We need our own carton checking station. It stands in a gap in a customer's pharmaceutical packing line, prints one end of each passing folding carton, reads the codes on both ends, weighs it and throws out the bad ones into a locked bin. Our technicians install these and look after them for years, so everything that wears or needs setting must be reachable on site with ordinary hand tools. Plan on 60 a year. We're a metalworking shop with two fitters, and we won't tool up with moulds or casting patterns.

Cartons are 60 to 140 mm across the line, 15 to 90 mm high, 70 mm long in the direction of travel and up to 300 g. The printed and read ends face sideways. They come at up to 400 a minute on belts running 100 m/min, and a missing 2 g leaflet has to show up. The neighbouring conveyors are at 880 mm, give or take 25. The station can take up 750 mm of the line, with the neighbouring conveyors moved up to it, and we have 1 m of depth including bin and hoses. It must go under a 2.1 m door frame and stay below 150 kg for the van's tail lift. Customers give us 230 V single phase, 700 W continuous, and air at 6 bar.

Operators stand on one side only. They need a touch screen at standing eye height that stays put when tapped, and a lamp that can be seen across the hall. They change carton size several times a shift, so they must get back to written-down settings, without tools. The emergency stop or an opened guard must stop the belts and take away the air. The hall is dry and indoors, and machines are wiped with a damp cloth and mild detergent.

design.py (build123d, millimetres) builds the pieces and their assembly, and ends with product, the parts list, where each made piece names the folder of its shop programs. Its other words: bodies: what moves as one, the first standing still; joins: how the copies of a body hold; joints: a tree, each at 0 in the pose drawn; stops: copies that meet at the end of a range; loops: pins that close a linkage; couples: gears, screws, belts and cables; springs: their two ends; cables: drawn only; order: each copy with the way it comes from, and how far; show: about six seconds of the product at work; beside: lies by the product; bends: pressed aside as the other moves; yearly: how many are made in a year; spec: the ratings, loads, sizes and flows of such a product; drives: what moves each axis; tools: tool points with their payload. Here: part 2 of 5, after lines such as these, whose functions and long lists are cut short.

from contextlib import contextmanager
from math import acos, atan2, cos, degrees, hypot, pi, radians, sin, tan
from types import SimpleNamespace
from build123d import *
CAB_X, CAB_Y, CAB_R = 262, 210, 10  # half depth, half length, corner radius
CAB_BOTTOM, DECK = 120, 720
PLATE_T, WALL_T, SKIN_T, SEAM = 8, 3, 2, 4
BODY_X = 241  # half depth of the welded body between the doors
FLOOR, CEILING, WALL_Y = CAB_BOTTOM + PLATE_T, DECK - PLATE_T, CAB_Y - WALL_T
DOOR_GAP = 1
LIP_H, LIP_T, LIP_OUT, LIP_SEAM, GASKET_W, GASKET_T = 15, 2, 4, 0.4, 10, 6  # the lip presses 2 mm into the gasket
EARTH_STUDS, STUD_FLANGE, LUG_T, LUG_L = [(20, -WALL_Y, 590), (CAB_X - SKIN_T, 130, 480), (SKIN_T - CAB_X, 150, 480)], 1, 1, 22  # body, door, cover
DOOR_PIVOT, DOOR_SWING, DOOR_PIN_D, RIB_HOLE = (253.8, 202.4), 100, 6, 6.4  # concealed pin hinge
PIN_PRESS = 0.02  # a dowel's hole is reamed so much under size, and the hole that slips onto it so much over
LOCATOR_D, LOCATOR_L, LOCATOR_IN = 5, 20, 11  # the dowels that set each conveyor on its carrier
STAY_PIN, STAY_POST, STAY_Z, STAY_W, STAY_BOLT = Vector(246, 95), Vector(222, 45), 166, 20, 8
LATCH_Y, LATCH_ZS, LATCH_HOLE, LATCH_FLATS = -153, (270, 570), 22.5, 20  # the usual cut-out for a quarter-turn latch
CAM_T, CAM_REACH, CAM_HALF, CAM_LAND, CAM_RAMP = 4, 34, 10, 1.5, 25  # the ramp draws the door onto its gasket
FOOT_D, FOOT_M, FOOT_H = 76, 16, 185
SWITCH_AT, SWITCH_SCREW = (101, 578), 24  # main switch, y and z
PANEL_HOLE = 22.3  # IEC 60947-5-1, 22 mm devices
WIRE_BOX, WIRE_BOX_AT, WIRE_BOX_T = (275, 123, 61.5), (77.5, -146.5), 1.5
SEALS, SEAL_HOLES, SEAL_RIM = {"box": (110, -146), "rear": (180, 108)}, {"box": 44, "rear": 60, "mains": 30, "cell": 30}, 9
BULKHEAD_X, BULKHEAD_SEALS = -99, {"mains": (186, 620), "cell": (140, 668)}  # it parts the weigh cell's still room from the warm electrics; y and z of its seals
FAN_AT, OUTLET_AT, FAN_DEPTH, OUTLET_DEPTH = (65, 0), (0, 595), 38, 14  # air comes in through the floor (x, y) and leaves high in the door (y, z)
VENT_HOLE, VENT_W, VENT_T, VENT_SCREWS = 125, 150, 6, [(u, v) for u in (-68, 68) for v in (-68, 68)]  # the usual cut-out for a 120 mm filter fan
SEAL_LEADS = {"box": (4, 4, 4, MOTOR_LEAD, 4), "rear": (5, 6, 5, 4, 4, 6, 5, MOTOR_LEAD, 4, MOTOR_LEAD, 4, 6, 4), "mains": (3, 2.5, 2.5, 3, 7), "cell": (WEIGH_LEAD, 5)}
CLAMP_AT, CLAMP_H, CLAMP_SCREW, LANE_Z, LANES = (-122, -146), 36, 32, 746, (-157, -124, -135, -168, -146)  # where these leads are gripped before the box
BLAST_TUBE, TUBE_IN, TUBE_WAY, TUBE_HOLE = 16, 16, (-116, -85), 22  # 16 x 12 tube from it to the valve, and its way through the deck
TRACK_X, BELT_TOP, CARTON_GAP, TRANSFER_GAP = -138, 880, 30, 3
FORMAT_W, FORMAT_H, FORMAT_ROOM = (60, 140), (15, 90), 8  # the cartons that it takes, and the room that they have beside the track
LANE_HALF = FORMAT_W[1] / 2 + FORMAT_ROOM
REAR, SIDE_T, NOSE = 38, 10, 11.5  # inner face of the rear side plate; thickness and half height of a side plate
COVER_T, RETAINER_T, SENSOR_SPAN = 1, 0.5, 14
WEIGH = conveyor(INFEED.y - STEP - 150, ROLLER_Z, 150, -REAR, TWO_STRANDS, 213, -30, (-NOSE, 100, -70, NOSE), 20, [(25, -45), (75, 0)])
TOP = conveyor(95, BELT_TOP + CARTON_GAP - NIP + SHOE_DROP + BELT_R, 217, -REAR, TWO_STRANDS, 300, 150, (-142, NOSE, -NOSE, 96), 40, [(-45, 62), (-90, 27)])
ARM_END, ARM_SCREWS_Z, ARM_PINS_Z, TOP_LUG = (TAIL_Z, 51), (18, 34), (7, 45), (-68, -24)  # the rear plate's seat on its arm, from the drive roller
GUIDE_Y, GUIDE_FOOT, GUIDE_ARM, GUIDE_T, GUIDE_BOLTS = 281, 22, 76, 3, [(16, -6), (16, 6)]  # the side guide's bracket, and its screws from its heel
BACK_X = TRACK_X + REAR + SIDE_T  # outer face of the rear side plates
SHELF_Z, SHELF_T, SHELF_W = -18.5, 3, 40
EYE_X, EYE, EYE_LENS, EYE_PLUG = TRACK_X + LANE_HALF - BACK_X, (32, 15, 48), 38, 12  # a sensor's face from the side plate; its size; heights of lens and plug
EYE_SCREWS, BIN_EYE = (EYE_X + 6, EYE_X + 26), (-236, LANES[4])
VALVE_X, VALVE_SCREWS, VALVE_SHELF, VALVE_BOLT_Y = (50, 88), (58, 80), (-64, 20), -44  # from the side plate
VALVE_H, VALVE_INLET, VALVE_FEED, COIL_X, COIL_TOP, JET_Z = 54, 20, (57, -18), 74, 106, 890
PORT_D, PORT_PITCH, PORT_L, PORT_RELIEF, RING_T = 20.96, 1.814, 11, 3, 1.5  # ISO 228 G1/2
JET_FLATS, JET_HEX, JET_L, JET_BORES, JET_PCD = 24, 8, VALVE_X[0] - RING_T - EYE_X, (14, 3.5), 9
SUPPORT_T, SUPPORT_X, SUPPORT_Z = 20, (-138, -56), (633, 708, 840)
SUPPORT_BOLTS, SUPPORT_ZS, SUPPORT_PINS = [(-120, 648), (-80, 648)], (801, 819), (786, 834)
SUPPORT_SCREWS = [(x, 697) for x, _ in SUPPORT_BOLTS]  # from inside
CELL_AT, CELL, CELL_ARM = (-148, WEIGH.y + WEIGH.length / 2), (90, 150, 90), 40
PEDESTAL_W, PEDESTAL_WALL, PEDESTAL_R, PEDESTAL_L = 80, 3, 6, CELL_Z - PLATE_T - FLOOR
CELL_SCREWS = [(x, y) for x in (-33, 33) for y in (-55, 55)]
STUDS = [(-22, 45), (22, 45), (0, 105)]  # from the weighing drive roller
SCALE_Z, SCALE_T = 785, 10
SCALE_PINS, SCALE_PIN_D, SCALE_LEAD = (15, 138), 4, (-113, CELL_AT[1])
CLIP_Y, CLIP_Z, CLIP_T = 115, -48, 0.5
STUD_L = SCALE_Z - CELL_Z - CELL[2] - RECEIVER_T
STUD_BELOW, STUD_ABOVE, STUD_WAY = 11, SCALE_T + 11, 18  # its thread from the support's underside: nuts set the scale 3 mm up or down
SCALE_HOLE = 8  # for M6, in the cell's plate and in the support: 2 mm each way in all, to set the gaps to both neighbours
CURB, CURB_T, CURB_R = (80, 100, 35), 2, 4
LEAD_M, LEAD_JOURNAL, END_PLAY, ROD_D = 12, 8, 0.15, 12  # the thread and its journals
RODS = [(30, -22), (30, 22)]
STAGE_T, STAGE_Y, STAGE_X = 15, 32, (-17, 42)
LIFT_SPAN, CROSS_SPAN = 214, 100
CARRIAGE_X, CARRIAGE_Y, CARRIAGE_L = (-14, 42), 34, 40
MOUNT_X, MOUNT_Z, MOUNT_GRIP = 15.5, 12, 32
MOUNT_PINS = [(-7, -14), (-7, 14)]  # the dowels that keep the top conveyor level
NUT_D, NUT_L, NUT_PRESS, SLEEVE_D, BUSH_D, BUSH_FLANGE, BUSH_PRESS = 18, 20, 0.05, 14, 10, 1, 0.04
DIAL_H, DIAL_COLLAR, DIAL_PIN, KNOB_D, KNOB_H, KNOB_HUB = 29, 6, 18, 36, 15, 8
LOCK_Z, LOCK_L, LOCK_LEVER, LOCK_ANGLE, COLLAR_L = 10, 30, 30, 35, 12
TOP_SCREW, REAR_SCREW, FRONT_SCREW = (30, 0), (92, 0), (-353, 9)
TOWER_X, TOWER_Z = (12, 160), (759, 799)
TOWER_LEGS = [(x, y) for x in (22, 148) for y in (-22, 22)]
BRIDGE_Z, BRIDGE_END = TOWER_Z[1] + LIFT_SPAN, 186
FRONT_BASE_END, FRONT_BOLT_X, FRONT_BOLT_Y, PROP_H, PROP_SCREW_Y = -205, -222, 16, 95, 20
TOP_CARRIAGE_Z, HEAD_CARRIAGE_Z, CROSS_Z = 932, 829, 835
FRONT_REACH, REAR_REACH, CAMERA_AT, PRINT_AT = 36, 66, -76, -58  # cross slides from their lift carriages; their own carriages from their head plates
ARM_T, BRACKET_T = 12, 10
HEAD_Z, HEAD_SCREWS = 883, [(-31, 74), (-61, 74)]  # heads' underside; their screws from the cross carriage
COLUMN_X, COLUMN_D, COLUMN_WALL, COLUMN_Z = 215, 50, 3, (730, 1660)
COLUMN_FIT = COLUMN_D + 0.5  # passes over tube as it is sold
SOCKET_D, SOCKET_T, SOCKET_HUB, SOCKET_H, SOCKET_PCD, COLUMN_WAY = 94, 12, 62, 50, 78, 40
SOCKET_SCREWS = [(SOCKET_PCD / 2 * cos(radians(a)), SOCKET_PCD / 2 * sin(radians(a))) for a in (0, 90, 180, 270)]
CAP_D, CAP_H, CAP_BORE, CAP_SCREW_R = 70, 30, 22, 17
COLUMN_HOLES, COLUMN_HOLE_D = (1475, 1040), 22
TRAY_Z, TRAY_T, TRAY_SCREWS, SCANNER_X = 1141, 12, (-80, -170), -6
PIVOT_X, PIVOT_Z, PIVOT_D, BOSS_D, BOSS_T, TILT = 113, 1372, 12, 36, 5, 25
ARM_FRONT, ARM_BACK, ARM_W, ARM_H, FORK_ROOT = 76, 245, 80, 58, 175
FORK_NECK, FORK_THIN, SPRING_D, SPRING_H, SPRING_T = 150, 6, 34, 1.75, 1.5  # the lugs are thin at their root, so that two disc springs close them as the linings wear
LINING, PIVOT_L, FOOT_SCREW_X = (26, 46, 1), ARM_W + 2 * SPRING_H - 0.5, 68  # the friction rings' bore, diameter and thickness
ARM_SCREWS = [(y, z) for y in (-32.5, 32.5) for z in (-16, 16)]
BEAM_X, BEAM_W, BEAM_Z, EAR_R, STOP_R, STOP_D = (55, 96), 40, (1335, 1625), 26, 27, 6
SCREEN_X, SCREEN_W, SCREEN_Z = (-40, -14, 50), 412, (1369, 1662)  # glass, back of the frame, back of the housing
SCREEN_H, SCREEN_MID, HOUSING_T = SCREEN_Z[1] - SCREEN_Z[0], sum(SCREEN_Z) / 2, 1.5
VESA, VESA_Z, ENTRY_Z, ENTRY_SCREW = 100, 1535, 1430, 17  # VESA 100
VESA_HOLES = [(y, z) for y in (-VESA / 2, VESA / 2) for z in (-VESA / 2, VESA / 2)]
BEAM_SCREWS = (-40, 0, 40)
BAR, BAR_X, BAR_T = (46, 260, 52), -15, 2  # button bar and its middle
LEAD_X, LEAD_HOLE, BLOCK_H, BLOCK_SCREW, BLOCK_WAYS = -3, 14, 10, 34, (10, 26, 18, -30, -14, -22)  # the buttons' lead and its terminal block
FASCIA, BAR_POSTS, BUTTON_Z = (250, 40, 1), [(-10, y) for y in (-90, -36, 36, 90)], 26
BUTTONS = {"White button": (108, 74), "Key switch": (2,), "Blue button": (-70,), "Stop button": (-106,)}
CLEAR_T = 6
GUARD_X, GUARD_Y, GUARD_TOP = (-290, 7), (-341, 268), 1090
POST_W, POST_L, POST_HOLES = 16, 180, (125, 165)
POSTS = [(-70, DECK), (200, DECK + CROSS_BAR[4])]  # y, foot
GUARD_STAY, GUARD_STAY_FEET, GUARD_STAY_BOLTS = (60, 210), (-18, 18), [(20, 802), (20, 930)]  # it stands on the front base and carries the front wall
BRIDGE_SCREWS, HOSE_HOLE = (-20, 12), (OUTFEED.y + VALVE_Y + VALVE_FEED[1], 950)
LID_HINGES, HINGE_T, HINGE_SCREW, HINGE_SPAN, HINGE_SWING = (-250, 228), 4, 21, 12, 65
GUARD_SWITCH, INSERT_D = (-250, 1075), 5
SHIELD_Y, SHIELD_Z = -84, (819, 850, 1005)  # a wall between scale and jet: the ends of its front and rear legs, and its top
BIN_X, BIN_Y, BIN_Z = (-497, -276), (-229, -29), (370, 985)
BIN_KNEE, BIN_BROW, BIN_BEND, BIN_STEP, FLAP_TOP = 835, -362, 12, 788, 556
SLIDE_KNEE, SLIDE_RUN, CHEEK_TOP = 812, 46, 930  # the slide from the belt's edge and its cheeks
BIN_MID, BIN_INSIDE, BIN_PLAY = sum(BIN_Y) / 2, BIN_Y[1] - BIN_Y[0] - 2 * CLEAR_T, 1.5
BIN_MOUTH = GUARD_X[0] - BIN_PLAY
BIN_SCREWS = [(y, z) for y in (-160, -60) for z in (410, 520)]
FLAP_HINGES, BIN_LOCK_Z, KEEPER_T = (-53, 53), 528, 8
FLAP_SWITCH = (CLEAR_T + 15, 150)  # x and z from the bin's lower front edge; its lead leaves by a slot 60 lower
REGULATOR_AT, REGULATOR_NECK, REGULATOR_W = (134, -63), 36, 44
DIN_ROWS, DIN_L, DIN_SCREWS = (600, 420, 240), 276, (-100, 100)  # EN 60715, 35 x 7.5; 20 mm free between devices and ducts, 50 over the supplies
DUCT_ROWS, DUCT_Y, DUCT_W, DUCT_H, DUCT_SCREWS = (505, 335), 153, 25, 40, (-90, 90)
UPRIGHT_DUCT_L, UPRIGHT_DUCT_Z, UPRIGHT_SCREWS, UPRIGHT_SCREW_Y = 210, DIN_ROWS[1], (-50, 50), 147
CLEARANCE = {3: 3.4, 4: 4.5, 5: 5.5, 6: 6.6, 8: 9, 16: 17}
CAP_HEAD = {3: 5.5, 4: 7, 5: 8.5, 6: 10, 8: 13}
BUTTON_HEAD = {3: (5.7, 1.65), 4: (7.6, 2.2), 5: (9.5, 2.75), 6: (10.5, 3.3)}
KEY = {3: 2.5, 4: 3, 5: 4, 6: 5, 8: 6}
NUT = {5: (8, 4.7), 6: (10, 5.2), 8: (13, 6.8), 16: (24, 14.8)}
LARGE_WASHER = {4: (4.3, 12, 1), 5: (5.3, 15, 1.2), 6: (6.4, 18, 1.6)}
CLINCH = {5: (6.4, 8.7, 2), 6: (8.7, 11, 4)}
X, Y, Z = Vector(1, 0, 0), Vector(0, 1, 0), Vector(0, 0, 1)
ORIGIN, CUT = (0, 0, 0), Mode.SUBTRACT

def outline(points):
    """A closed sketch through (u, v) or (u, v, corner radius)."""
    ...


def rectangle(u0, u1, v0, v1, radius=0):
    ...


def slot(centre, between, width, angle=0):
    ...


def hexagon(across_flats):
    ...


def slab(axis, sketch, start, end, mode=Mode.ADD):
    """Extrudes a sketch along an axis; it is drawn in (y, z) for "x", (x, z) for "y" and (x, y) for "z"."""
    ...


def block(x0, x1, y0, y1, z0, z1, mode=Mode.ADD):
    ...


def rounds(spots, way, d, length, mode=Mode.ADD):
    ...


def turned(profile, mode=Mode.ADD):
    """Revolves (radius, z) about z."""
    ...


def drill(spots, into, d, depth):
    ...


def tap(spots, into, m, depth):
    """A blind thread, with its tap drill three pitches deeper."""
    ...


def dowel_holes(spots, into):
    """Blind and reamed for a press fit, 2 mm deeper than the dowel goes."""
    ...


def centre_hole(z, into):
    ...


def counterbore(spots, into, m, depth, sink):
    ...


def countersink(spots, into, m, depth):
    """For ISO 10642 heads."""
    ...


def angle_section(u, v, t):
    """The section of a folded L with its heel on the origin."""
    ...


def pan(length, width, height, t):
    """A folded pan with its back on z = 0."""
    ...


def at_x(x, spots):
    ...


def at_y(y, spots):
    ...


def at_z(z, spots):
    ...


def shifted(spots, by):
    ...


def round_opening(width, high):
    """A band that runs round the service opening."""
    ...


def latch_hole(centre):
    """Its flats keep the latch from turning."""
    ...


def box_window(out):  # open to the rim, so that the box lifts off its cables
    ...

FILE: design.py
def make_outfeed_support():
    (x0, x1), (z0, z1, z2) = SUPPORT_X, SUPPORT_Z
    with BuildPart() as support:
        slab("y", outline([(x0 - BACK_X, z0 - DECK, 3), (x1 - BACK_X, z0 - DECK, 3), (x1 - BACK_X, z2 - DECK, 3), (0, z2 - DECK), (0, 48, 10), (x0 - BACK_X, z1 + 30 - DECK, 10)]), -SUPPORT_T, 0)
        counterbore(at_y(-SUPPORT_T, shifted(SUPPORT_BOLTS, (-BACK_X, -DECK))), Y, 8, SUPPORT_T, 8)
        tap(at_y(0, shifted(SUPPORT_SCREWS, (-BACK_X, -DECK))), -Y, 6, 11)
        tap([(0, -SUPPORT_T / 2, z - DECK) for z in SUPPORT_ZS], X, 6, 13)
        dowel_holes([(0, -SUPPORT_T / 2, z - DECK) for z in SUPPORT_PINS], X)
    return support.part


def shelf(screws, sides, bolt_y):
    slab("y", angle_section(screws[1] + 8, NOSE - 1.5 - SHELF_Z, SHELF_T), *sides)
    drill([(0, bolt_y + s * SENSOR_SPAN, -SHELF_Z) for s in (-1, 1)], X, CLEARANCE[4], SHELF_T)
    drill([(x, 0, 0) for x in screws], Z, CLEARANCE[3], SHELF_T)


def make_sensor_bracket():
    with BuildPart() as bracket:
        shelf(EYE_SCREWS, (-SHELF_W / 2, SHELF_W / 2), 0)
    return bracket.part


def make_valve_bracket():
    with BuildPart() as bracket:
        shelf(VALVE_SCREWS, VALVE_SHELF, VALVE_BOLT_Y)
        drill([(VALVE_INLET, 0, 0)], Z, BLAST_TUBE + 1, SHELF_T)
    return bracket.part


def make_jet_nozzle():
    """Seven jets from one chamber."""
    r, root, (wide, fine), step = PORT_D / 2, 9.1, JET_BORES, JET_L - 6
    with BuildPart() as nozzle:
        turned([(0, -PORT_L), (r - 1.3, -PORT_L), (r, 1.3 - PORT_L), (r, -PORT_RELIEF), (root, -PORT_RELIEF), (root, 0), (10, 0), (10, JET_L - 2), (8, JET_L), (0, JET_L)])
        slab("z", hexagon(JET_FLATS), 0, JET_HEX)
        turned([(0, -PORT_L), (wide / 2, -PORT_L), (wide / 2, step), (0, step + wide / 2 * tan(radians(20)))], CUT)
        drill([(0, 0, JET_L)], -Z, fine, JET_L)
        with Locations((0, 0, JET_L)), PolarLocations(JET_PCD / 2, 6, 45):
            Hole(fine / 2, JET_L - step)
    return nozzle.part


# ---------------------------------------------------------------- weighing
def make_cell_pedestal():
    half, inside = PEDESTAL_W / 2, PEDESTAL_W / 2 - PEDESTAL_WALL
    with BuildPart() as pedestal:
        slab("z", rectangle(-half, half, -half, half, PEDESTAL_R), 0, PEDESTAL_L)
        slab("z", rectangle(-inside, inside, -inside, inside, PEDESTAL_R - PEDESTAL_WALL), 0, PEDESTAL_L, CUT)
    return pedestal.part


def make_cell_plate():
    """Welded along the bulkhead and, by its arms, to both side walls: the pedestal's head cannot sway."""
    x, y, back = CELL[0] / 2, CELL[1] / 2, BULKHEAD_X - CELL_AT[0]
    y0, y1, arm = -WALL_Y - CELL_AT[1], WALL_Y - CELL_AT[1], back - CELL_ARM
    with BuildPart() as plate:
        slab("z", outline([(back, y0), (back, y1), (arm, y1), (arm, y, 20), (-x, y, 6), (-x, -y, 6), (arm, -y, 20), (arm, y0)]), 0, PLATE_T)
        drill(at_z(0, CELL_SCREWS), Z, SCALE_HOLE, PLATE_T)
    return plate.part


def make_scale_curb():
    """Welded round the studs' and the lead's holes, under the weigh support as its roof: what is spilt on the deck stays out."""
    x, y = CURB[0] / 2, CURB[1] / 2
    with BuildPart() as curb:
        slab("z", rectangle(-x, x, -y, y, CURB_R), 0, CURB[2])
        slab("z", rectangle(CURB_T - x, x - CURB_T, CURB_T - y, y - CURB_T, CURB_R - CURB_T), 0, CURB[2], CUT)
    return curb.part


def make_load_stud():
    """Its collar sheds dirt over the hole in the deck without touching it. Two nuts locked on the top thread drive it in."""
    collar, neck, top = DECK + 5 - (SCALE_Z - STUD_L), STUD_L - STUD_BELOW - 2, STUD_L + STUD_ABOVE
    with BuildPart() as stud:
        turned([(0, -9), (2.4, -9), (3, -8.4), (3, -2), (2.3, -2), (2.3, 0), (5, 0), (5, collar), (10, collar), (10, collar + 1), (5, collar + 4), (5, neck),
                (2.3, neck), (2.3, neck + 2), (3, neck + 2), (3, top - 0.6), (2.4, top), (0, top)])
        centre_hole(top, -1)
    return stud.part


def make_weigh_support():
    half = REAR + SIDE_T
    with BuildPart() as support:
        slab("z", rectangle(-half, half, 0, WEIGH.length, 3), 0, SCALE_T)
        drill(at_z(0, STUDS), Z, SCALE_HOLE, SCALE_T)
        drill([(s * (half - SIDE_T / 2), y, 0) for s in (-1, 1) for y in SCALE_PINS], Z, SCALE_PIN_D - PIN_PRESS, SCALE_T)
        for s in (-1, 1):
            tap([(s * half, CLIP_Y, SCALE_T / 2)], X * -s, 4, 9)
    return support.part


# ---------------------------------------------------------------- adjusters
def lead_screw(span):
    r, low, high, top = LEAD_JOURNAL / 2, BUSH_FLANGE + END_PLAY - span, -BUSH_FLANGE - END_PLAY, STAGE_T + DIAL_H + DIAL_COLLAR + KNOB_H
    with BuildPart() as screw:
        turned([(0, -span - 8), (r - 0.5, -span - 8), (r, -span - 7.5), (r, low), (5, low), (LEAD_M / 2, low + 1), (LEAD_M / 2, high - 1), (5, high), (r, high),
                (r, top - 0.5), (r - 0.5, top), (0, top)])
        centre_hole(top, -1)
        centre_hole(-span - 8, 1)
    return screw.part


def guide_rod(span):
    r = ROD_D / 2
    with BuildPart() as rod:
        turned([(0, -span), (r - 0.5, -span), (r, 0.5 - span), (r, -0.5), (r - 0.5, 0), (0, 0)])
        tap([ORIGIN], -Z, 6, 13)
        tap([(0, 0, -span)], Z, 6, 13)
    return rod.part


def make_lift_screw():
    return lead_screw(LIFT_SPAN)


def make_cross_screw():
    return lead_screw(CROSS_SPAN)


def make_lift_rod():
    return guide_rod(LIFT_SPAN)


def make_cross_rod():
    return guide_rod(CROSS_SPAN)


def make_carriage():
    top = CARRIAGE_L / 2
    with BuildPart() as carriage:
        slab("z", rectangle(*CARRIAGE_X, -CARRIAGE_Y, CARRIAGE_Y, 2), -top, top)
        drill([(0, 0, top)], -Z, NUT_D, NUT_L)
        drill([(0, 0, top)], -Z, LEAD_M + 1, CARRIAGE_L)
        drill(at_z(top, RODS), -Z, SLEEVE_D, CARRIAGE_L)
        counterbore([(MOUNT_X, -CARRIAGE_Y, s * MOUNT_Z) for s in (-1, 1)], Y, 5, 2 * CARRIAGE_Y, 2 * CARRIAGE_Y - MOUNT_GRIP)
        dowel_holes(at_y(CARRIAGE_Y, MOUNT_PINS), -Y)
    return carriage.part


def make_lead_nut():
    r = (NUT_D + NUT_PRESS) / 2
    with BuildPart() as nut:
        turned([(LEAD_M / 2, 0), (r - 0.5, 0), (r, 1), (r, NUT_L - 0.3), (r - 0.3, NUT_L), (LEAD_M / 2, NUT_L)])
    return nut.part


def make_knob():
    r = KNOB_D / 2
    with BuildPart() as knob:
        turned([(LEAD_JOURNAL / 2 + 0.025, 0), (10, 0), (10, KNOB_HUB), (r - 0.5, KNOB_HUB), (r, KNOB_HUB + 0.5), (r, KNOB_H - 1), (r - 1, KNOB_H), (LEAD_JOURNAL / 2 + 0.025, KNOB_H)])
        drill([(10, 0, KNOB_HUB / 2)], -X, 4, 10)
    return knob.part


def foot_holes(z, into, depth, at=(0, 0)):
    """The bush of a lead screw and the screws of its two rods."""
    drill([(*at, z)], into, BUSH_D, depth)
    countersink(at_z(z, shifted(RODS, at)), into, 6, depth)


def head_holes(lock_from, edge, pin_side=1, at=(0, 0)):
    """The same in a head plate, with the indicator's torque pin and the spindle lock."""
    foot_holes(STAGE_T, -Z, STAGE_T, at)
    drill([(at[0], at[1] + pin_side * DIAL_PIN, STAGE_T)], -Z, 6, 7)
    mouth = Vector(*at, LOCK_Z) + lock_from * edge
    drill([mouth], -lock_from, 5, edge)
    if edge > 20:
        drill([mouth], -lock_from, CLEARANCE[5], edge - 16)


def make_bridge_plate():
    """About the top belt's lead screw; its ear carries the air unit."""
    x0, x1 = GUARD_X[1] - TOP_SCREW[0], BRIDGE_END - TOP_SCREW[0]
    ear_x, ear_y = REGULATOR_AT[0] - TOP_SCREW[0], REGULATOR_AT[1]
    with BuildPart() as plate:
        slab("z", outline([(x0, -STAGE_Y), (ear_x - 26, -STAGE_Y, 9), (ear_x - 26, ear_y - 26, 9), (ear_x + 26, ear_y - 26, 9), (ear_x + 26, -STAGE_Y, 9),
                           (x1, -STAGE_Y, 4), (x1, STAGE_Y, 4), (x0, STAGE_Y)]), 0, STAGE_T)
        for x in (0, REAR_SCREW[0] - TOP_SCREW[0]):
            head_holes(-Y, STAGE_Y, at=(x, 0))
        drill([(ear_x, ear_y, 0)], Z, REGULATOR_NECK + 0.5, STAGE_T)
        tap([(x0, y, STAGE_T / 2) for y in BRIDGE_SCREWS], X, 5, 11)
    return plate.part


def make_tower_base():
    high = TOWER_Z[1] - TOWER_Z[0]
    with BuildPart() as base:
        slab("z", rectangle(TOWER_X[0] - TOP_SCREW[0], TOWER_X[1] - TOP_SCREW[0], -STAGE_Y, STAGE_Y, 3), 0, high)
        for x in (0, REAR_SCREW[0] - TOP_SCREW[0]):
            drill([(x, 0, 0)], Z, BUSH_D, high)
            counterbore(at_z(0, shifted(RODS, (x, 0))), Z, 6, high, high - STAGE_T)
        tap(at_z(0, shifted(TOWER_LEGS, (-TOP_SCREW[0], 0))), Z, 6, 15)
    return base.part


def spacer(length):
    with BuildPart() as sleeve:
        turned([(CLEARANCE[6] / 2, 0), (7.5, 0), (8, 0.5), (8, length - 0.5), (7.5, length), (CLEARANCE[6] / 2, length)])
    return sleeve.part


def make_tower_leg():
    return spacer(TOWER_Z[0] - DECK)


def make_bin_spacer():
    return spacer(-CAB_X - BIN_X[1])


def stage_plate(y0=-STAGE_Y, y1=STAGE_Y):
    slab("z", rectangle(*STAGE_X, y0, y1, 2), 0, STAGE_T)


def make_head_plate():
    with BuildPart() as plate:
        stage_plate()
        head_holes(-Y, STAGE_Y)
    return plate.part


def make_end_plate():
    with BuildPart() as plate:
        stage_plate()
        foot_holes(0, Z, STAGE_T)
    return plate.part


def cross_plate(side, reach):
    """The head plate of a cross slide; its far short edge is screwed to a lift carriage."""
    with BuildPart() as plate:
        stage_plate(*sorted((side * reach, -side * STAGE_Y)))
        head_holes(-X, -STAGE_X[0], -side)
        tap([(CROSS_Z - HEAD_CARRIAGE_Z + s * MOUNT_Z, side * reach, STAGE_T / 2) for s in (-1, 1)], Y * -side, 5, 10)
    return plate.part


def make_front_cross_plate():
    return cross_plate(1, FRONT_REACH)


def make_rear_cross_plate():
    return cross_plate(-1, REAR_REACH)


def make_front_base():
    """About the front lead screw, with its x toward the operator."""
    with BuildPart() as base:
        slab("z", rectangle(FRONT_SCREW[0] - FRONT_BASE_END, STAGE_X[1], -STAGE_Y, STAGE_Y, 3), 0, STAGE_T)
        foot_holes(0, Z, STAGE_T)
        counterbore([(FRONT_SCREW[0] - FRONT_BOLT_X, s * FRONT_BOLT_Y, STAGE_T) for s in (-1, 1)], -Z, 8, STAGE_T, 7)
        countersink([(FRONT_SCREW[0] + CAB_X + STAGE_T / 2, s * PROP_SCREW_Y, STAGE_T) for s in (-1, 1)], -Z, 6, STAGE_T)
        countersink([(FRONT_SCREW[0] - GUARD_X[0] + STAGE_T / 2, y, 0) for y in GUARD_STAY_FEET], Z, 6, STAGE_T)
    return base.part


def make_front_prop():
    with BuildPart() as prop:
        slab("x", outline([(-STAGE_Y, 0), (-STAGE_Y, -PROP_H, 4), (STAGE_Y, -PROP_H, 4), (STAGE_Y, 0)]), -STAGE_T, 0)
        tap([(-STAGE_T / 2, s * PROP_SCREW_Y, 0) for s in (-1, 1)], -Z, 6, 13)
    return prop.part


def make_top_arm():
    """About the top belt's carriage; it is cranked up over the cartons."""
    end, up, half = BACK_X - TOP_SCREW[0], TOP.z - TOP_CARRIAGE_Z, CARRIAGE_L / 2
    low, high = (up + z for z in ARM_END)
    with BuildPart() as arm:
        slab("y", outline([(end, low), (end + 40, low, 10), (end + 70, -half, 10), (28, -half, 4), (28, half, 4), (end + 70, half, 10), (end + 25, high, 10), (end, high)]), 0, ARM_T)
        drill([(MOUNT_X, 0, s * MOUNT_Z) for s in (-1, 1)], Y, 5, ARM_T)
        drill(at_y(0, MOUNT_PINS), Y, LOCATOR_D + PIN_PRESS, ARM_T)
        tap([(end, ARM_T / 2, up + z) for z in ARM_SCREWS_Z], X, 5, 13)
        dowel_holes([(end, ARM_T / 2, up + z) for z in ARM_PINS_Z], X)
    return arm.part


def make_head_bracket():
    """About a cross carriage, with -x toward the track."""
    with BuildPart() as bracket:
        slab("y", outline([(-20, -28, 3), (20, -28, 3), (20, 56, 10), (-10, 88, 10), (-72, 88, 4), (-72, 58, 4), (-20, 30, 10)]), -BRACKET_T / 2, BRACKET_T / 2)
        drill([(s * MOUNT_Z, -BRACKET_T / 2, -MOUNT_X) for s in (-1, 1)], Y, 5, BRACKET_T)
        drill(at_y(-BRACKET_T / 2, HEAD_SCREWS), Y, CLEARANCE[5], BRACKET_T)
    return bracket.part


# ---------------------------------------------------------------- column and terminal
def make_column_socket():
    seat, r = COLUMN_Z[0] - DECK, COLUMN_FIT / 2
    with BuildPart() as socket:
        turned([(COLUMN_WAY / 2, 0), (SOCKET_D / 2 - 0.5, 0), (SOCKET_D / 2, 0.5), (SOCKET_D / 2, SOCKET_T - 1), (SOCKET_D / 2 - 1, SOCKET_T), (SOCKET_HUB / 2, SOCKET_T),
                (SOCKET_HUB / 2, SOCKET_H - 1), (SOCKET_HUB / 2 - 1, SOCKET_H), (r + 0.5, SOCKET_H), (r, SOCKET_H - 0.5), (r, seat), (COLUMN_WAY / 2, seat)])
        drill(at_z(0, SOCKET_SCREWS), Z, CLEARANCE[8], SOCKET_T)
    return socket.part


def make_column():
    with BuildPart() as column:
        rounds([ORIGIN], Z, COLUMN_D, COLUMN_Z[1] - COLUMN_Z[0])
        drill([ORIGIN], Z, COLUMN_D - 2 * COLUMN_WALL, COLUMN_Z[1] - COLUMN_Z[0])
        drill([(0, 0, COLUMN_HOLES[0] - COLUMN_Z[0])], -X, COLUMN_HOLE_D, COLUMN_D)
        drill([(0, 0, COLUMN_HOLES[1] - COLUMN_Z[0])], X, COLUMN_HOLE_D, COLUMN_D)  # for the scanner's leads
    return column.part


def make_column_cap():
    r, bore = CAP_D / 2, COLUMN_FIT / 2
    with BuildPart() as cap:
        turned([(bore + 0.5, 0), (r - 4, 0), (r, 4), (r, CAP_H - 0.5), (r - 0.5, CAP_H), (8, CAP_H), (8, CAP_BORE), (bore, CAP_BORE), (bore, 0.5)])
        drill([(s * CAP_SCREW_R, 0, CAP_H) for s in (-1, 1)], -Z, CLEARANCE[4], CAP_H - CAP_BORE)
        drill([(r, 0, CAP_BORE / 2)], -X, 6, 12)
    return cap.part


def make_scanner_tray():
    with BuildPart() as tray:
        slab("z", outline([(-62, -200, 8), (39, -200, 8), (39, 39, 36), (-39, 39, 36), (-39, -30, 12), (-62, -55, 12)]), 0, TRAY_T)
        drill([ORIGIN], Z, COLUMN_FIT, TRAY_T)
        drill([(SCANNER_X, y, 0) for y in TRAY_SCREWS], Z, CLEARANCE[4], TRAY_T)
        drill([(0, 39, TRAY_T / 2)], -Y, 6, 16)
    return tray.part


def make_terminal_arm():
    """About the column, at the height of the tilt pivot."""
    front, root, pivot, fork = ARM_FRONT - COLUMN_X, FORK_ROOT - COLUMN_X, PIVOT_X - COLUMN_X, BEAM_W / 2 + LINING[2]
    lug = [(-1, ARM_W / 2, 0), (front, ARM_W / 2, 0), (front, fork, 0), (pivot + LINING[1] / 2, fork, 0), (FORK_NECK - COLUMN_X, ARM_W / 2 - FORK_THIN, 10.5), (root, ARM_W / 2 - FORK_THIN, 10.5)]
    with BuildPart() as arm:
        slab("z", outline(lug + [(x, -y, r) for x, y, r in reversed(lug)]), -ARM_H / 2, ARM_H / 2)
        drill([(0, 0, -ARM_H / 2)], Z, COLUMN_D, ARM_H)
        drill([(pivot, -ARM_W / 2, 0)], Y, PIVOT_D, ARM_W)
        drill([(pivot - STOP_R, 0, 0)], -Y, STOP_D - PIN_PRESS, ARM_W / 2)
        drill([(pivot - STOP_R, 0, 0)], Y, STOP_D + 0.1, ARM_W / 2)  # this lug slides on the stop pin as the fork is clamped
        tap(at_x(-1, ARM_SCREWS), -X, 6, 14)
    return arm.part


def make_arm_cap():
    depth = ARM_BACK - COLUMN_X
    with BuildPart() as cap:
        slab("z", outline([(1, -ARM_W / 2), (depth, -ARM_W / 2, 1), (depth, ARM_W / 2, 1), (1, ARM_W / 2)]), -ARM_H / 2, ARM_H / 2)
        drill([(0, 0, -ARM_H / 2)], Z, COLUMN_D, ARM_H)
        counterbore(at_x(depth, ARM_SCREWS), -X, 6, depth, 12)
    return cap.part


def make_tilt_beam():
    """About the tilt pivot; the stop pin runs in its curved slot."""
    x0, x1, z0, z1 = BEAM_X[0] - PIVOT_X, BEAM_X[1] - PIVOT_X, BEAM_Z[0] - PIVOT_Z, BEAM_Z[1] - PIVOT_Z
    short = degrees(0.25 / STOP_R)  # wider than the pin, but no longer than its travel
    with BuildSketch() as track:
        SlotArc(CenterArc((0, 0), STOP_R, 180 - TILT + short, TILT - 2 * short, mode=Mode.PRIVATE), STOP_D + 0.6)
    with BuildPart() as beam:
        slab("y", outline([(x0, z0, 2), (x1, z0, 10), (0, -EAR_R, 10), (EAR_R, -EAR_R, 22), (EAR_R, EAR_R, 24), (x1, EAR_R, 9), (x1, z1, 3), (x0, z1, 2)]), -BEAM_W / 2, BEAM_W / 2)
        slab("y", track.sketch, -BEAM_W / 2, BEAM_W / 2, CUT)
        drill([(0, -BEAM_W / 2, 0)], Y, PIVOT_D, BEAM_W)
        drill([(x1, 0, ENTRY_Z - PIVOT_Z)], -X, COLUMN_HOLE_D, x1 - x0)
        tap([(x1, 0, ENTRY_Z - PIVOT_Z + s * ENTRY_SCREW) for s in (-1, 1)], -X, 4, 10)
        tap([(x0, 0, VESA_Z - PIVOT_Z + z) for z in BEAM_SCREWS], X, 6, 13)
        tap([(FOOT_SCREW_X - PIVOT_X, 0, z0)], Z, 6, 14)  # takes an accessory; a screw closes it
    return beam.part


def make_pivot_pin():
    r = PIVOT_D / 2 - 0.025
    with BuildPart() as pin:
        turned([(0, -PIVOT_L), (r - 0.5, -PIVOT_L), (r, 0.5 - PIVOT_L), (r, -0.5), (r - 0.5, 0), (0, 0)])
        tap([ORIGIN], -Z, 8, 18)
        tap([(0, 0, -PIVOT_L)], Z, 8, 18)
    return pin.part


def make_pivot_cap():
    with BuildPart() as cap:
        turned([(0, BOSS_T), (BOSS_D / 2 - 2, BOSS_T), (BOSS_D / 2, BOSS_T - 2), (BOSS_D / 2, 0), (0, 0)])
        countersink([(0, 0, BOSS_T)], -Z, 8, BOSS_T)
    return cap.part


def make_vesa_plate():
    half, t = VESA / 2 + 10, BEAM_X[0] - SCREEN_X[2]
    with BuildPart() as plate:
        slab("x", rectangle(-half, half, -half, half, 8), 0, t)
        drill(at_x(0, VESA_HOLES), X, CLEARANCE[4], t)
        countersink([(0, 0, z) for z in BEAM_SCREWS], X, 6, t)
    return plate.part


def make_terminal_housing():
    """Its x lies upright."""
    with BuildPart() as housing:
        pan(SCREEN_H, SCREEN_W, SCREEN_X[2] - SCREEN_X[1], HOUSING_T)
        drill([(VESA_Z - SCREEN_MID + z, y, 0) for y, z in VESA_HOLES], Z, CLEARANCE[4], HOUSING_T)
        drill([(ENTRY_Z - SCREEN_MID, 0, 0)], Z, COLUMN_HOLE_D, HOUSING_T)
        drill([(-SCREEN_H / 2, 0, SCREEN_X[2] - LEAD_X)], X, LEAD_HOLE, HOUSING_T)
    return housing.part


def make_button_bar():
    with BuildPart() as bar:
        pan(*BAR, BAR_T)
        drill(at_z(0, BAR_POSTS), Z, CLEARANCE[4], BAR_T)
        drill([(LEAD_X - BAR_X, s * BLOCK_SCREW, 0) for s in (-1, 1)], Z, CLEARANCE[3], BAR_T)
        drill([(-BAR[0] / 2, y, BUTTON_Z) for ys in BUTTONS.values() for y in ys], X, PANEL_HOLE, BAR_T)
    return bar.part


def make_button_fascia():
    """About the middle of the row of buttons, which hold it."""
    with BuildPart() as fascia:
        slab("x", rectangle(-FASCIA[0] / 2, FASCIA[0] / 2, -FASCIA[1] / 2, FASCIA[1] / 2, 2), -FASCIA[2], 0)
        drill([(0, y, 0) for ys in BUTTONS.values() for y in ys], -X, PANEL_HOLE, FASCIA[2])
    return fascia.part

# ---------------------------------------------------------------- guard and bin: walls hang from the guard's top edge, z = 0
def make_guard_post():
    with BuildPart() as post:
        slab("z", rectangle(-POST_W / 2, POST_W / 2, -POST_W / 2, POST_W / 2), 0, POST_L)
        tap([ORIGIN], Z, 6, 14)
        drill([(-POST_W / 2, 0, z) for z in POST_HOLES], X, CLEARANCE[5], POST_W)
    return post.part


def make_guard_stay():
    """About the middle of its foot."""
    half, high = GUARD_STAY[0] / 2, GUARD_STAY[1]
    with BuildPart() as stay:
        block(-STAGE_T / 2, STAGE_T / 2, -half, half, 0, high)
        tap([(0, y, 0) for y in GUARD_STAY_FEET], Z, 6, 13)
        drill(at_x(-STAGE_T / 2, shifted(GUARD_STAY_BOLTS, (-FRONT_SCREW[1], -DECK - STAGE_T))), X, CLEARANCE[5], STAGE_T)
    return stay.part


def wall(corners):
    return outline([(p[0], p[1] - GUARD_TOP, *p[2:]) for p in corners])


def make_guard_rear_wall():
    (y0, y1), (b0, b1) = GUARD_Y, (WIRE_BOX_AT[1] + s * (WIRE_BOX[1] / 2 + 2) for s in (-1, 1))
    over_box = [(b0, 783, 4), (b0, 848, 8), (b1, 848, 8), (b1, 783, 4)]  # room to lift the wiring box
    with BuildPart() as panel:
        slab("x", wall([(y0, GUARD_TOP), (y0, 783, 4), *over_box, (28, 783, 4), (28, 1042, 8), (189, 1042, 8), (189, 856, 4), (y1, 856, 4), (y1, GUARD_TOP)]), 0, CLEAR_T)
        screws = [(y, foot + z) for y, foot in POSTS for z in POST_HOLES] + [(y, BRIDGE_Z + STAGE_T / 2) for y in BRIDGE_SCREWS]
        drill(at_x(0, shifted(screws, (0, -GUARD_TOP))), X, 6, CLEAR_T)
        drill([(0, y + s * HINGE_SPAN, CLEAR_T + HINGE_T - HINGE_SCREW) for y in LID_HINGES for s in (-1, 1)], X, INSERT_D, CLEAR_T)
        drill([(0, HOSE_HOLE[0], HOSE_HOLE[1] - GUARD_TOP)], X, 20, CLEAR_T)
    return panel.part


def make_guard_front_wall():
    """Open for the reject chute and for the camera's slide."""
    (y0, y1), b0, b1, chute = GUARD_Y, BIN_Y[0] - BIN_PLAY, BIN_Y[1] + BIN_PLAY, BIN_Z[1] - CLEAR_T
    cheek, slit = BIN_Y[1] - CLEAR_T - BIN_PLAY, CHEEK_TOP + 6
    tongue = [(SHIELD_Y, chute, 6), (SHIELD_Y, SHIELD_Z[0]), (cheek, SHIELD_Z[0], 4), (cheek, slit, 4), (b1, slit, 4)]  # it shuts the bin off from the scale
    with BuildPart() as panel:
        slab("x", wall([(y0, GUARD_TOP), (y0, BIN_STEP + 2, 4), (b0, BIN_STEP + 2, 4), (b0, chute, 6), *tongue, (b1, BIN_STEP + 2, 4), (40, BIN_STEP + 2, 4),
                        (40, 990, 8), (236, 990, 8), (236, 861, 4), (y1, 861, 4), (y1, GUARD_TOP)]), 0, CLEAR_T)
        drill(at_x(0, shifted(GUARD_STAY_BOLTS, (0, -GUARD_TOP))), X, 6, CLEAR_T)
    return panel.part


PASSAGE_TOP = BELT_TOP + FORMAT_H[1] + 5


def end_wall(high, guide_room=0):
    """Its opening passes the widest carton."""
    a, b, low = GUARD_X[0] + CLEAR_T, GUARD_X[1] - CLEAR_T, BELT_TOP + 4
    x0, x1 = TRACK_X - LANE_HALF - guide_room, TRACK_X + LANE_HALF
    slab("y", wall([(a, GUARD_TOP), (a, low), (x0, low, 4), (x0, high, 8), (x1, high, 8), (x1, low, 4), (b, low), (b, GUARD_TOP)]), 0, CLEAR_T)


def make_guard_infeed_wall():
    with BuildPart() as panel:
        end_wall(1016, 2 * GUIDE_T)
        drill([(GUARD_SWITCH[0] + s * 11, 0, GUARD_SWITCH[1] - GUARD_TOP) for s in (-1, 1)], Y, CLEARANCE[4], CLEAR_T)
    return panel.part


def make_guard_outfeed_wall():
    with BuildPart() as panel:
        end_wall(PASSAGE_TOP)
    return panel.part


def make_draught_shield():
    """Keeps the jet's blast off the scale. Its front leg follows the bin's slide, and leaves room for a carton that has begun to move aside."""
    a, b, (front, rear, top) = GUARD_X[0] + CLEAR_T, GUARD_X[1] - CLEAR_T, SHIELD_Z
    x0, x1 = BIN_X[1] + SLIDE_RUN, TRACK_X + LANE_HALF
    with BuildPart() as panel:
        slab("y", wall([(a, top), (a, front), (x0, front + x0 - a, 4), (x0, PASSAGE_TOP, 8), (x1, PASSAGE_TOP, 8), (x1, rear, 4), (b, rear), (b, top)]), 0, CLEAR_T)
    return panel.part


def make_guard_lid():
    with BuildPart() as lid:
        slab("z", rectangle(GUARD_X[0] - 6, GUARD_X[1], *GUARD_Y, 3), 0, CLEAR_T)
        drill([(GUARD_X[1] + HINGE_T - HINGE_SCREW, y + s * HINGE_SPAN, 0) for y in LID_HINGES for s in (-1, 1)], Z, INSERT_D, CLEAR_T)
    return lid.part


BIN_DEPTH, BIN_SLOPE = BIN_X[1] - BIN_X[0], atan2(BIN_Z[1] - BIN_KNEE, BIN_BROW - BIN_X[0])


def in_bin(corners):
    """The bin's pieces lie about its lower front edge."""
    return outline([(p[0] - BIN_X[0], p[1] - BIN_Z[0], *p[2:]) for p in corners])


def make_bin_side():
    (x0, x1), (z0, z1), r = BIN_X, BIN_Z, BIN_BEND + CLEAR_T
    with BuildPart() as side:
        slab("y", in_bin([(x0, z0), (x1, z0), (x1, SLIDE_KNEE, BIN_BEND), (x1 + SLIDE_RUN, SLIDE_KNEE + SLIDE_RUN), (x1 + SLIDE_RUN, CHEEK_TOP, 8), (BIN_MOUTH, CHEEK_TOP, 4),
                          (BIN_MOUTH, z1), (BIN_BROW, z1, r), (x0, BIN_KNEE, r)]), 0, CLEAR_T)
        slab("y", slot((144, 370), 86, 14), 0, CLEAR_T, CUT)
        x, z = FLAP_SWITCH  # both sides are cut alike
        drill([(x, 0, z + s * 11) for s in (-1, 1)], Y, CLEARANCE[4], CLEAR_T)
        slab("y", slot((x, z - 60), 26, 8, 90), 0, CLEAR_T, CUT)
    return side.part


def make_bin_roof():
    x0, z1, t, r = BIN_X[0], BIN_Z[1], CLEAR_T, BIN_BEND
    with BuildPart() as roof:
        slab("y", in_bin([(x0, FLAP_TOP + 2), (x0 + t, FLAP_TOP + 2), (x0 + t, BIN_KNEE - t * tan(pi / 4 - BIN_SLOPE / 2), r), (BIN_BROW + t * tan(BIN_SLOPE / 2), z1 - t, r),
                          (BIN_MOUTH, z1 - t), (BIN_MOUTH, z1), (BIN_BROW, z1, r + t), (x0, BIN_KNEE, r + t)]), -BIN_INSIDE / 2, BIN_INSIDE / 2)
    return roof.part


def make_bin_back():
    """Its upper end is the slide from the belt's edge."""
    x1, t, knee, run, lean = BIN_X[1], CLEAR_T, SLIDE_KNEE, SLIDE_RUN, CLEAR_T * sin(pi / 4)
    with BuildPart() as back:
        slab("y", in_bin([(x1 - t, BIN_Z[0] + t), (x1, BIN_Z[0] + t), (x1, knee, BIN_BEND), (x1 + run, knee + run), (x1 + run - lean, knee + run + lean),
                          (x1 - t, knee + t * tan(pi / 8), BIN_BEND + t)]), -BIN_INSIDE / 2, BIN_INSIDE / 2)
        drill([(BIN_DEPTH, y - BIN_MID, z - BIN_Z[0]) for y, z in BIN_SCREWS], -X, 7, t)
        drill([(BIN_DEPTH, BIN_EYE[1] - BIN_MID, DECK + EYE_LENS - BIN_Z[0])], -X, 20, t)  # the bin's sensor looks through here
    return back.part


def make_bin_floor():
    with BuildPart() as floor:
        slab("z", rectangle(CLEAR_T, BIN_DEPTH, -BIN_INSIDE / 2, BIN_INSIDE / 2), 0, CLEAR_T)
        drill([(HINGE_SCREW - HINGE_T, y + s * HINGE_SPAN, 0) for y in FLAP_HINGES for s in (-1, 1)], Z, INSERT_D, CLEAR_T)
    return floor.part


def make_bin_flap():
    with BuildPart() as flap:
        slab("x", rectangle(BIN_PLAY - BIN_INSIDE / 2, BIN_INSIDE / 2 - BIN_PLAY, 0, FLAP_TOP - BIN_Z[0], 2), 0, CLEAR_T)
        drill([(0, y + s * HINGE_SPAN, HINGE_SCREW - HINGE_T) for y in FLAP_HINGES for s in (-1, 1)], X, INSERT_D, CLEAR_T)
        slab("x", latch_hole((0, BIN_LOCK_Z - BIN_Z[0])), 0, CLEAR_T, CUT)
    return flap.part


def strip(width, t):
    with BuildPart() as piece:
        slab("z", rectangle(0, width, -BIN_INSIDE / 2, BIN_INSIDE / 2), 0, t)
    return piece.part


def make_bin_keeper():  # the lock's cam catches behind it
    return strip(24, KEEPER_T)


def make_bin_baffle():
    return strip(85, CLEAR_T)


def make_bin_block():
    with BuildPart() as gusset:
        slab("z", rectangle(-12, 12, -12, 12), 0, KEEPER_T)
    return gusset.part


# ---------------------------------------------------------------- bought: fasteners
def shank(m, length):
    turned([(0, 0), (m / 2, 0), (m / 2, 0.12 * m - length), (0.38 * m, -length), (0, -length)])


def make_screw(m, length):  # ISO 4762
    r = CAP_HEAD[m] / 2
    with BuildPart() as screw:
        shank(m, length)
        turned([(0, 0), (r, 0), (r, 0.9 * m), (0.9 * r, m), (0, m)])
        slab("z", hexagon(KEY[m]), 0.45 * m, m, CUT)
    return screw.part


def make_button_screw(m, length):  # ISO 7380
    d, h = BUTTON_HEAD[m]
    with BuildPart() as screw:
        shank(m, length)
        turned([(0, 0), (d / 2, 0), (d / 2, 0.15 * h), (0.42 * d, 0.6 * h), (0.25 * d, h), (0, h)])
        slab("z", hexagon(0.6 * m), 0.35 * h, h, CUT)
    return screw.part


def make_countersunk_screw(m, length):  # ISO 10642
    with BuildPart() as screw:
        shank(m, length)
        turned([(0, 0), (1.12 * m, 0), (m / 2, -0.62 * m), (0, -0.62 * m)])
        slab("z", hexagon(0.62 * m), -0.44 * m, 0, CUT)
    return screw.part


def make_take_up_screw():  # ISO 4017 M3x16
    with BuildPart() as screw:
        shank(3, 16)
        slab("z", hexagon(5.5), 0, 2)
    return screw.part


def make_set_screw(m, length):  # ISO 4026
    with BuildPart() as screw:
        shank(m, length)
        slab("z", hexagon(m / 2), -0.39 * length, 0, CUT)
    return screw.part


def nut(m, flats, high):
    with BuildPart() as piece:
        slab("z", hexagon(flats), 0, high)
        turned([(m / 2, 0), (flats / 2, 0), (0.6 * flats, 0.15 * high), (0.6 * flats, 0.85 * high), (flats / 2, high), (m / 2, high)], Mode.INTERSECT)
    return piece.part


def make_nut(m):  # ISO 4032
    return nut(m, *NUT[m])


def make_panel_nut():
    return nut(22, 27, 5)


def make_regulator_nut():
    return nut(REGULATOR_NECK, 41, 8)


def make_clinch_nut(m):
    neck, d, high = CLINCH[m]
    with BuildPart() as piece:
        turned([(m / 2, -0.9), (neck / 2, -0.9), (neck / 2, 0), (d / 2, 0), (d / 2, high), (m / 2, high)])
    return piece.part


def make_insert(m, length):
    with BuildPart() as insert:
        turned([(m / 2, 0), (INSERT_D / 2, 0), (INSERT_D / 2, -length), (m / 2, -length)])
    return insert.part


def make_dowel(d, length):  # ISO 2338
    with BuildPart() as pin:
        turned([(0, 0), (0.4 * d, 0), (d / 2, 0.1 * d), (d / 2, length - 0.1 * d), (0.4 * d, length), (0, length)])
    return pin.part


def make_hex_spacer(m, length):
    with BuildPart() as piece:
        slab("z", hexagon(7), 0, length)
        shank(m, 6)
        drill([(0, 0, length)], -Z, m, 10)
    return piece.part


def make_shoulder_screw():  # DIN 923 M6x4
    with BuildPart() as screw:
        shank(6, 9)
        turned([(0, 0), (STAY_BOLT / 2, 0), (STAY_BOLT / 2, 4), (6.5, 4), (6.5, 7.1, 0.5), (0, 7.1)])
        block(-7, 7, -0.8, 0.8, 5.6, 8, CUT)
    return screw.part


def ring(bore, d, high):
    with BuildPart() as piece:
        turned([(bore / 2, 0), (d / 2, 0), (d / 2, high), (bore / 2, high)])
    return piece.part


def make_door_washer():
    return ring(RIB_HOLE, 12, DOOR_GAP)


def make_large_washer(m):  # ISO 7093
    return ring(*LARGE_WASHER[m])


def make_sealing_ring():  # DIN 7603 A21x26
    return ring(21.2, 26, RING_T)


def make_retaining_washer():  # it grips the thread behind a cover, so that the screw stays with it
    return ring(4, 8, RETAINER_T)


def make_friction_washer():
    return ring(*LINING)


def make_disc_spring():
    """Free it is 2.5 high; at its fitted height it gives 2.5 kN, and the linings hold 23 Nm.
    After 0.25 mm of wear on the pair, with the lugs bent by as much, they hold 18; the terminal asks 12 at full tilt."""
    r, rim = PIVOT_D / 2 + 0.15, SPRING_D / 2
    with BuildPart() as spring:
        turned([(r, SPRING_H - SPRING_T), (rim, 0), (rim, SPRING_T), (r, SPRING_H)])
    return spring.part


# ---------------------------------------------------------------- bought: cabinet fittings
def make_levelling_foot():
    r = FOOT_D / 2
    with BuildPart() as foot:
        turned([(0, 0), (r, 0), (r, 5, 2), (16, 25, 8), (13, 33), (FOOT_M / 2, 33), (FOOT_M / 2, FOOT_H - 1), (FOOT_M / 2 - 1, FOOT_H), (0, FOOT_H)])
        drill([(0, s * 28, 0) for s in (-1, 1)], Z, CLEARANCE[8], 25)  # for floor anchors
        drill([(0, s * 28, 5) for s in (-1, 1)], Z, 18, 25)  # seats for their heads
        with Locations(*[(0, s * 8.5, 41) for s in (-1, 1)]):  # flats for a 13 mm spanner
            Box(FOOT_M, 4, 10, mode=CUT)
    return foot.part


def make_door_gasket():
    with BuildPart() as gasket:
        round_opening(GASKET_W, GASKET_T)
    return gasket.part


def make_earth_stud():  # ISO 13918 PT
    with BuildPart() as stud:
        turned([(0, 0), (3.75, 0), (3.75, STUD_FLANGE), (3, STUD_FLANGE), (3, 11.3), (2.3, 12), (0, 12)])
    return stud.part


def make_earth_lug():  # DIN 46234
    with BuildPart() as lug:
        rounds([ORIGIN], Z, 11, LUG_T)
        block(0, LUG_L, -2.5, 2.5, 0, LUG_T)
        rounds([(LUG_L - 9, 0, 2.4)], X, 4.5, 9)
        drill([ORIGIN], Z, 6.5, LUG_T)
    return lug.part


def make_lock_washer():  # DIN 6798 A
    return ring(6.4, 11, 0.7)


def make_window_grommet():
    with BuildPart() as grommet:
        slab("x", box_window(2), -1.5, WIRE_BOX_T + 1.5)
        slab("x", box_window(2), 0, WIRE_BOX_T, CUT)
        slab("x", box_window(0), 0, WIRE_BOX_T)
        slab("x", box_window(-1.5), -1.5, WIRE_BOX_T + 1.5, CUT)
    return grommet.part


def make_housing_grommet():
    r, t = LEAD_HOLE / 2, HOUSING_T
    with BuildPart() as grommet:
        turned([(r - 2, -1.5), (r + 1.5, -1.5), (r + 1.5, 0), (r, 0), (r, t), (r + 1.5, t), (r + 1.5, t + 1.5), (r - 2, t + 1.5)])
    return grommet.part


def make_column_grommet():
    """As it lies bent to the tube, about the tube's axis."""
    outside, inside, r = COLUMN_D / 2, COLUMN_D / 2 - COLUMN_WALL, COLUMN_HOLE_D / 2
    with BuildPart() as neck:
        turned([(inside - 1.5, -20), (outside + 1.5, -20), (outside + 1.5, 20), (inside - 1.5, 20)])
        rounds([ORIGIN], X, 2 * r, COLUMN_D, Mode.INTERSECT)
    with BuildPart() as grommet:
        for a in (inside - 1.5, outside):
            turned([(a, -20), (a + 1.5, -20), (a + 1.5, 20), (a, 20)])
        rounds([ORIGIN], X, 2 * r + 3, COLUMN_D, Mode.INTERSECT)
        add(neck.part)
        drill([ORIGIN], X, 2 * r - 3, COLUMN_D)
    return grommet.part


DOOR_GRIP, BIN_GRIP = CAB_X - BODY_X + WALL_T, CLEAR_T + KEEPER_T + 1


def latch_housing(grip):
    with BuildPart() as housing:
        turned([(6.05, 0.2 - grip), (11, 0.2 - grip), (11, 0), (14, 0), (14, 2), (11, 4), (8.05, 4), (8.05, 0), (6.05, 0)])
        for y in (-LATCH_FLATS / 2 - 2, LATCH_FLATS / 2):
            block(-11, 11, y, y + 2, -grip, 0, CUT)
    return housing.part


def latch_spindle(grip, wing=0):
    with BuildPart() as spindle:
        turned([(0, -grip), (6, -grip), (6, 0), (8, 0), (8, 3.8), (0, 3.8)])
        block(-4, 4, -4, 4, 0.2 - grip - CAM_T, -grip)
        if wing:  # two fingers hook behind it; the slot in its face takes the key
            rounds([ORIGIN], Z, 12, wing)
            slab("z", slot((0, 0), 24, 12), wing - 8, wing)
        block(-5, 5, -1, 1, (wing or 4) - 3.5, wing or 4, CUT)
        drill([(0, 0, -grip - CAM_T)], Z, 5, 10)
    return spindle.part


def make_door_latch():
    return latch_housing(DOOR_GRIP)


def make_door_latch_spindle():
    return latch_spindle(DOOR_GRIP)


def make_bin_lock():
    return latch_housing(BIN_GRIP)


def make_bin_lock_spindle():
    return latch_spindle(BIN_GRIP, 24)


def seal_holes(seal):
    count, r = len(SEAL_LEADS[seal]), SEAL_HOLES[seal] / 2 - SEAL_RIM
    return [(round(r * cos(2 * pi * k / count)), round(r * sin(2 * pi * k / count))) for k in range(count)]


def wall_seal(hole, leads, t):
    """A slit rubber plug that grips each lead."""
    r = hole / 2
    with BuildPart() as plug:
        turned([(0, -1.5), (r + 1, -1.5), (r + 1, 0), (r, 0), (r, t), (r + 4, t), (r + 4, t + 3, 2), (0, t + 3)])
        for spot, d in leads:
            drill([(*spot, -1.5)], Z, d, t + 5)
    return plug.part


def cable_seal(seal):
    return wall_seal(SEAL_HOLES[seal], zip(seal_holes(seal), SEAL_LEADS[seal]), PLATE_T if seal in SEALS else SKIN_T)


def make_box_cable_seal():
    return cable_seal("box")


def make_rear_cable_seal():
    return cable_seal("rear")


def make_mains_cable_seal():
    return cable_seal("mains")


def make_cell_cable_seal():
    return cable_seal("cell")


def make_tube_grommet():
    return wall_seal(TUBE_HOLE, [((0, 0), BLAST_TUBE)], PLATE_T)


VENT_BODY, VENT_BORE = VENT_HOLE / 2 - 0.5, 116


def filter_housing(depth):
    """The wall's outer face is z = 0; the mat behind the louvres is left out."""
    slab("z", rectangle(-VENT_W / 2, VENT_W / 2, -VENT_W / 2, VENT_W / 2, 6), -VENT_T, 0)
    slab("z", rectangle(-VENT_BODY, VENT_BODY, -VENT_BODY, VENT_BODY, 4), 0, depth)
    with Locations((0, 0, -VENT_T / 2)), GridLocations(10, 0, 11, 1):
        Box(6, VENT_BORE - 6, VENT_T, mode=CUT)
    drill(at_z(0, VENT_SCREWS), -Z, CLEARANCE[5], VENT_T)


def make_outlet_filter():
    with BuildPart() as housing:
        filter_housing(OUTLET_DEPTH)
        block(-VENT_BORE / 2, VENT_BORE / 2, -VENT_BORE / 2, VENT_BORE / 2, 0, OUTLET_DEPTH, CUT)
    return housing.part


def make_filter_fan():
    with BuildPart() as fan:
        filter_housing(FAN_DEPTH)
        block(-VENT_BORE / 2, VENT_BORE / 2, -VENT_BORE / 2, VENT_BORE / 2, 0, OUTLET_DEPTH, CUT)
        drill([ORIGIN], Z, VENT_BORE, FAN_DEPTH)
        rounds([(0, 0, OUTLET_DEPTH)], Z, 44, FAN_DEPTH - OUTLET_DEPTH)
        with Locations((0, 0, FAN_DEPTH - 1)), GridLocations(10, 0, 11, 1):  # finger guard
            Box(2, VENT_BORE, 2)
    return fan.part


def make_cable_clamp():
    with BuildPart() as clamp:
        slab("z", rectangle(-6, 6, -CLAMP_SCREW - 6, CLAMP_SCREW + 6, 3), 0, CLAMP_H)
        for lane, d in zip(LANES, SEAL_LEADS["box"]):
            drill([(-6, lane - CLAMP_AT[1], LANE_Z - DECK)], X, d, 12)
        counterbore([(0, s * CLAMP_SCREW, CLAMP_H) for s in (-1, 1)], -Z, 4, CLAMP_H, 4)
    return clamp.part


def make_cable_gland():
    with BuildPart() as gland:
        turned([(4, -8), (8, -8), (8, 0), (7.6, 0), (7.6, 5.5), (10.6, 5.5), (10.6, 19), (7.6, 25), (4, 25)])
        slab("z", hexagon(19), 0, 3.5)
        drill([ORIGIN], Z, 8, 4)
    return gland.part


def make_bubble_level():
    with BuildPart() as level:
        turned([(0, 0), (10, 0), (10, 8, 1.5), (0, 8)])
    return level.part


SWITCH_HOLES = [(a, a) for a in (-SWITCH_SCREW, SWITCH_SCREW)]


def make_main_switch():
    with BuildPart() as switch:
        slab("z", rectangle(-29, 29, -29, 29, 3), SKIN_T, 30)
        slab("z", rectangle(-22, 22, -26, 26, 2), 30, 56)
        drill([(0, 0, SKIN_T)], Z, 8.1, 30)
        drill(at_z(SKIN_T, SWITCH_HOLES), Z, 4, 14)
    return switch.part


def make_main_switch_shaft():
    with BuildPart() as shaft:
        rounds([ORIGIN], Z, 8, 30 + SKIN_T)
        block(-2.5, 2.5, -2.5, 2.5, -26, 0)
    return shaft.part


def make_switch_plate():
    with BuildPart() as plate:
        slab("z", rectangle(-33, 33, -33, 33, 5), -14, 0)
        drill([ORIGIN], -Z, 12, 14)
        counterbore(at_z(-14, SWITCH_HOLES), Z, 4, 14, 6)
    return plate.part


def make_switch_knob():
    with BuildPart() as knob:
        turned([(0, -14.5), (29, -14.5), (29, -30, 3), (24, -30), (24, -22), (0, -22)])
        slab("z", slot((0, 0), 38, 13), -40, -20)
        block(-2.48, 2.48, -2.48, 2.48, -26, -14, CUT)
    return knob.part


# ---------------------------------------------------------------- bought: panel gear
def make_din_rail():
    half = [(0, 13.5), (6.5, 13.5), (6.5, 17.5), (7.5, 17.5), (7.5, 12.5), (1, 12.5)]
    with BuildPart() as rail:
        slab("y", outline(half + [(x, -z) for x, z in reversed(half)]), -DIN_L / 2, DIN_L / 2)
        drill([(0, y, 0) for y in DIN_SCREWS], X, CLEARANCE[4], 1)
    return rail.part


def duct(length, screws, gaps=(), aside=0):
    with BuildPart() as piece:
        block(0, DUCT_H, -length / 2, length / 2, -DUCT_W / 2, DUCT_W / 2)
        block(1.5, DUCT_H, -length / 2, length / 2, 1.5 - DUCT_W / 2, DUCT_W / 2 - 1.5, CUT)
        with Locations(*[(DUCT_H, y, 0) for y in range(10 - length // 2, length // 2 - 5, 20)]):
            Box(64, 6, DUCT_W, mode=CUT)
        for y in gaps:  # fingers broken out where a cross duct joins
            block(8, DUCT_H, y - 16, y + 16, -DUCT_W / 2, DUCT_W / 2, CUT)
        drill([(0, y, aside) for y in screws], X, CLEARANCE[4], 1.5)
    return piece.part


def make_cross_duct():
    return duct(DIN_L, DUCT_SCREWS)


def make_upright_duct():
    return duct(UPRIGHT_DUCT_L, UPRIGHT_SCREWS, [z - UPRIGHT_DUCT_Z for z in DUCT_ROWS], DUCT_Y - UPRIGHT_SCREW_Y)


def rail_foot(width):
    """Hooks behind both edges of an EN 60715 rail."""
    block(3.5, 7.5, -width / 2, width / 2, -24, 24)
    block(6.5, 7.5, -width / 2, width / 2, -17.5, 17.5, CUT)
    block(3.5, 7.5, -width / 2, width / 2, -15, 15, CUT)
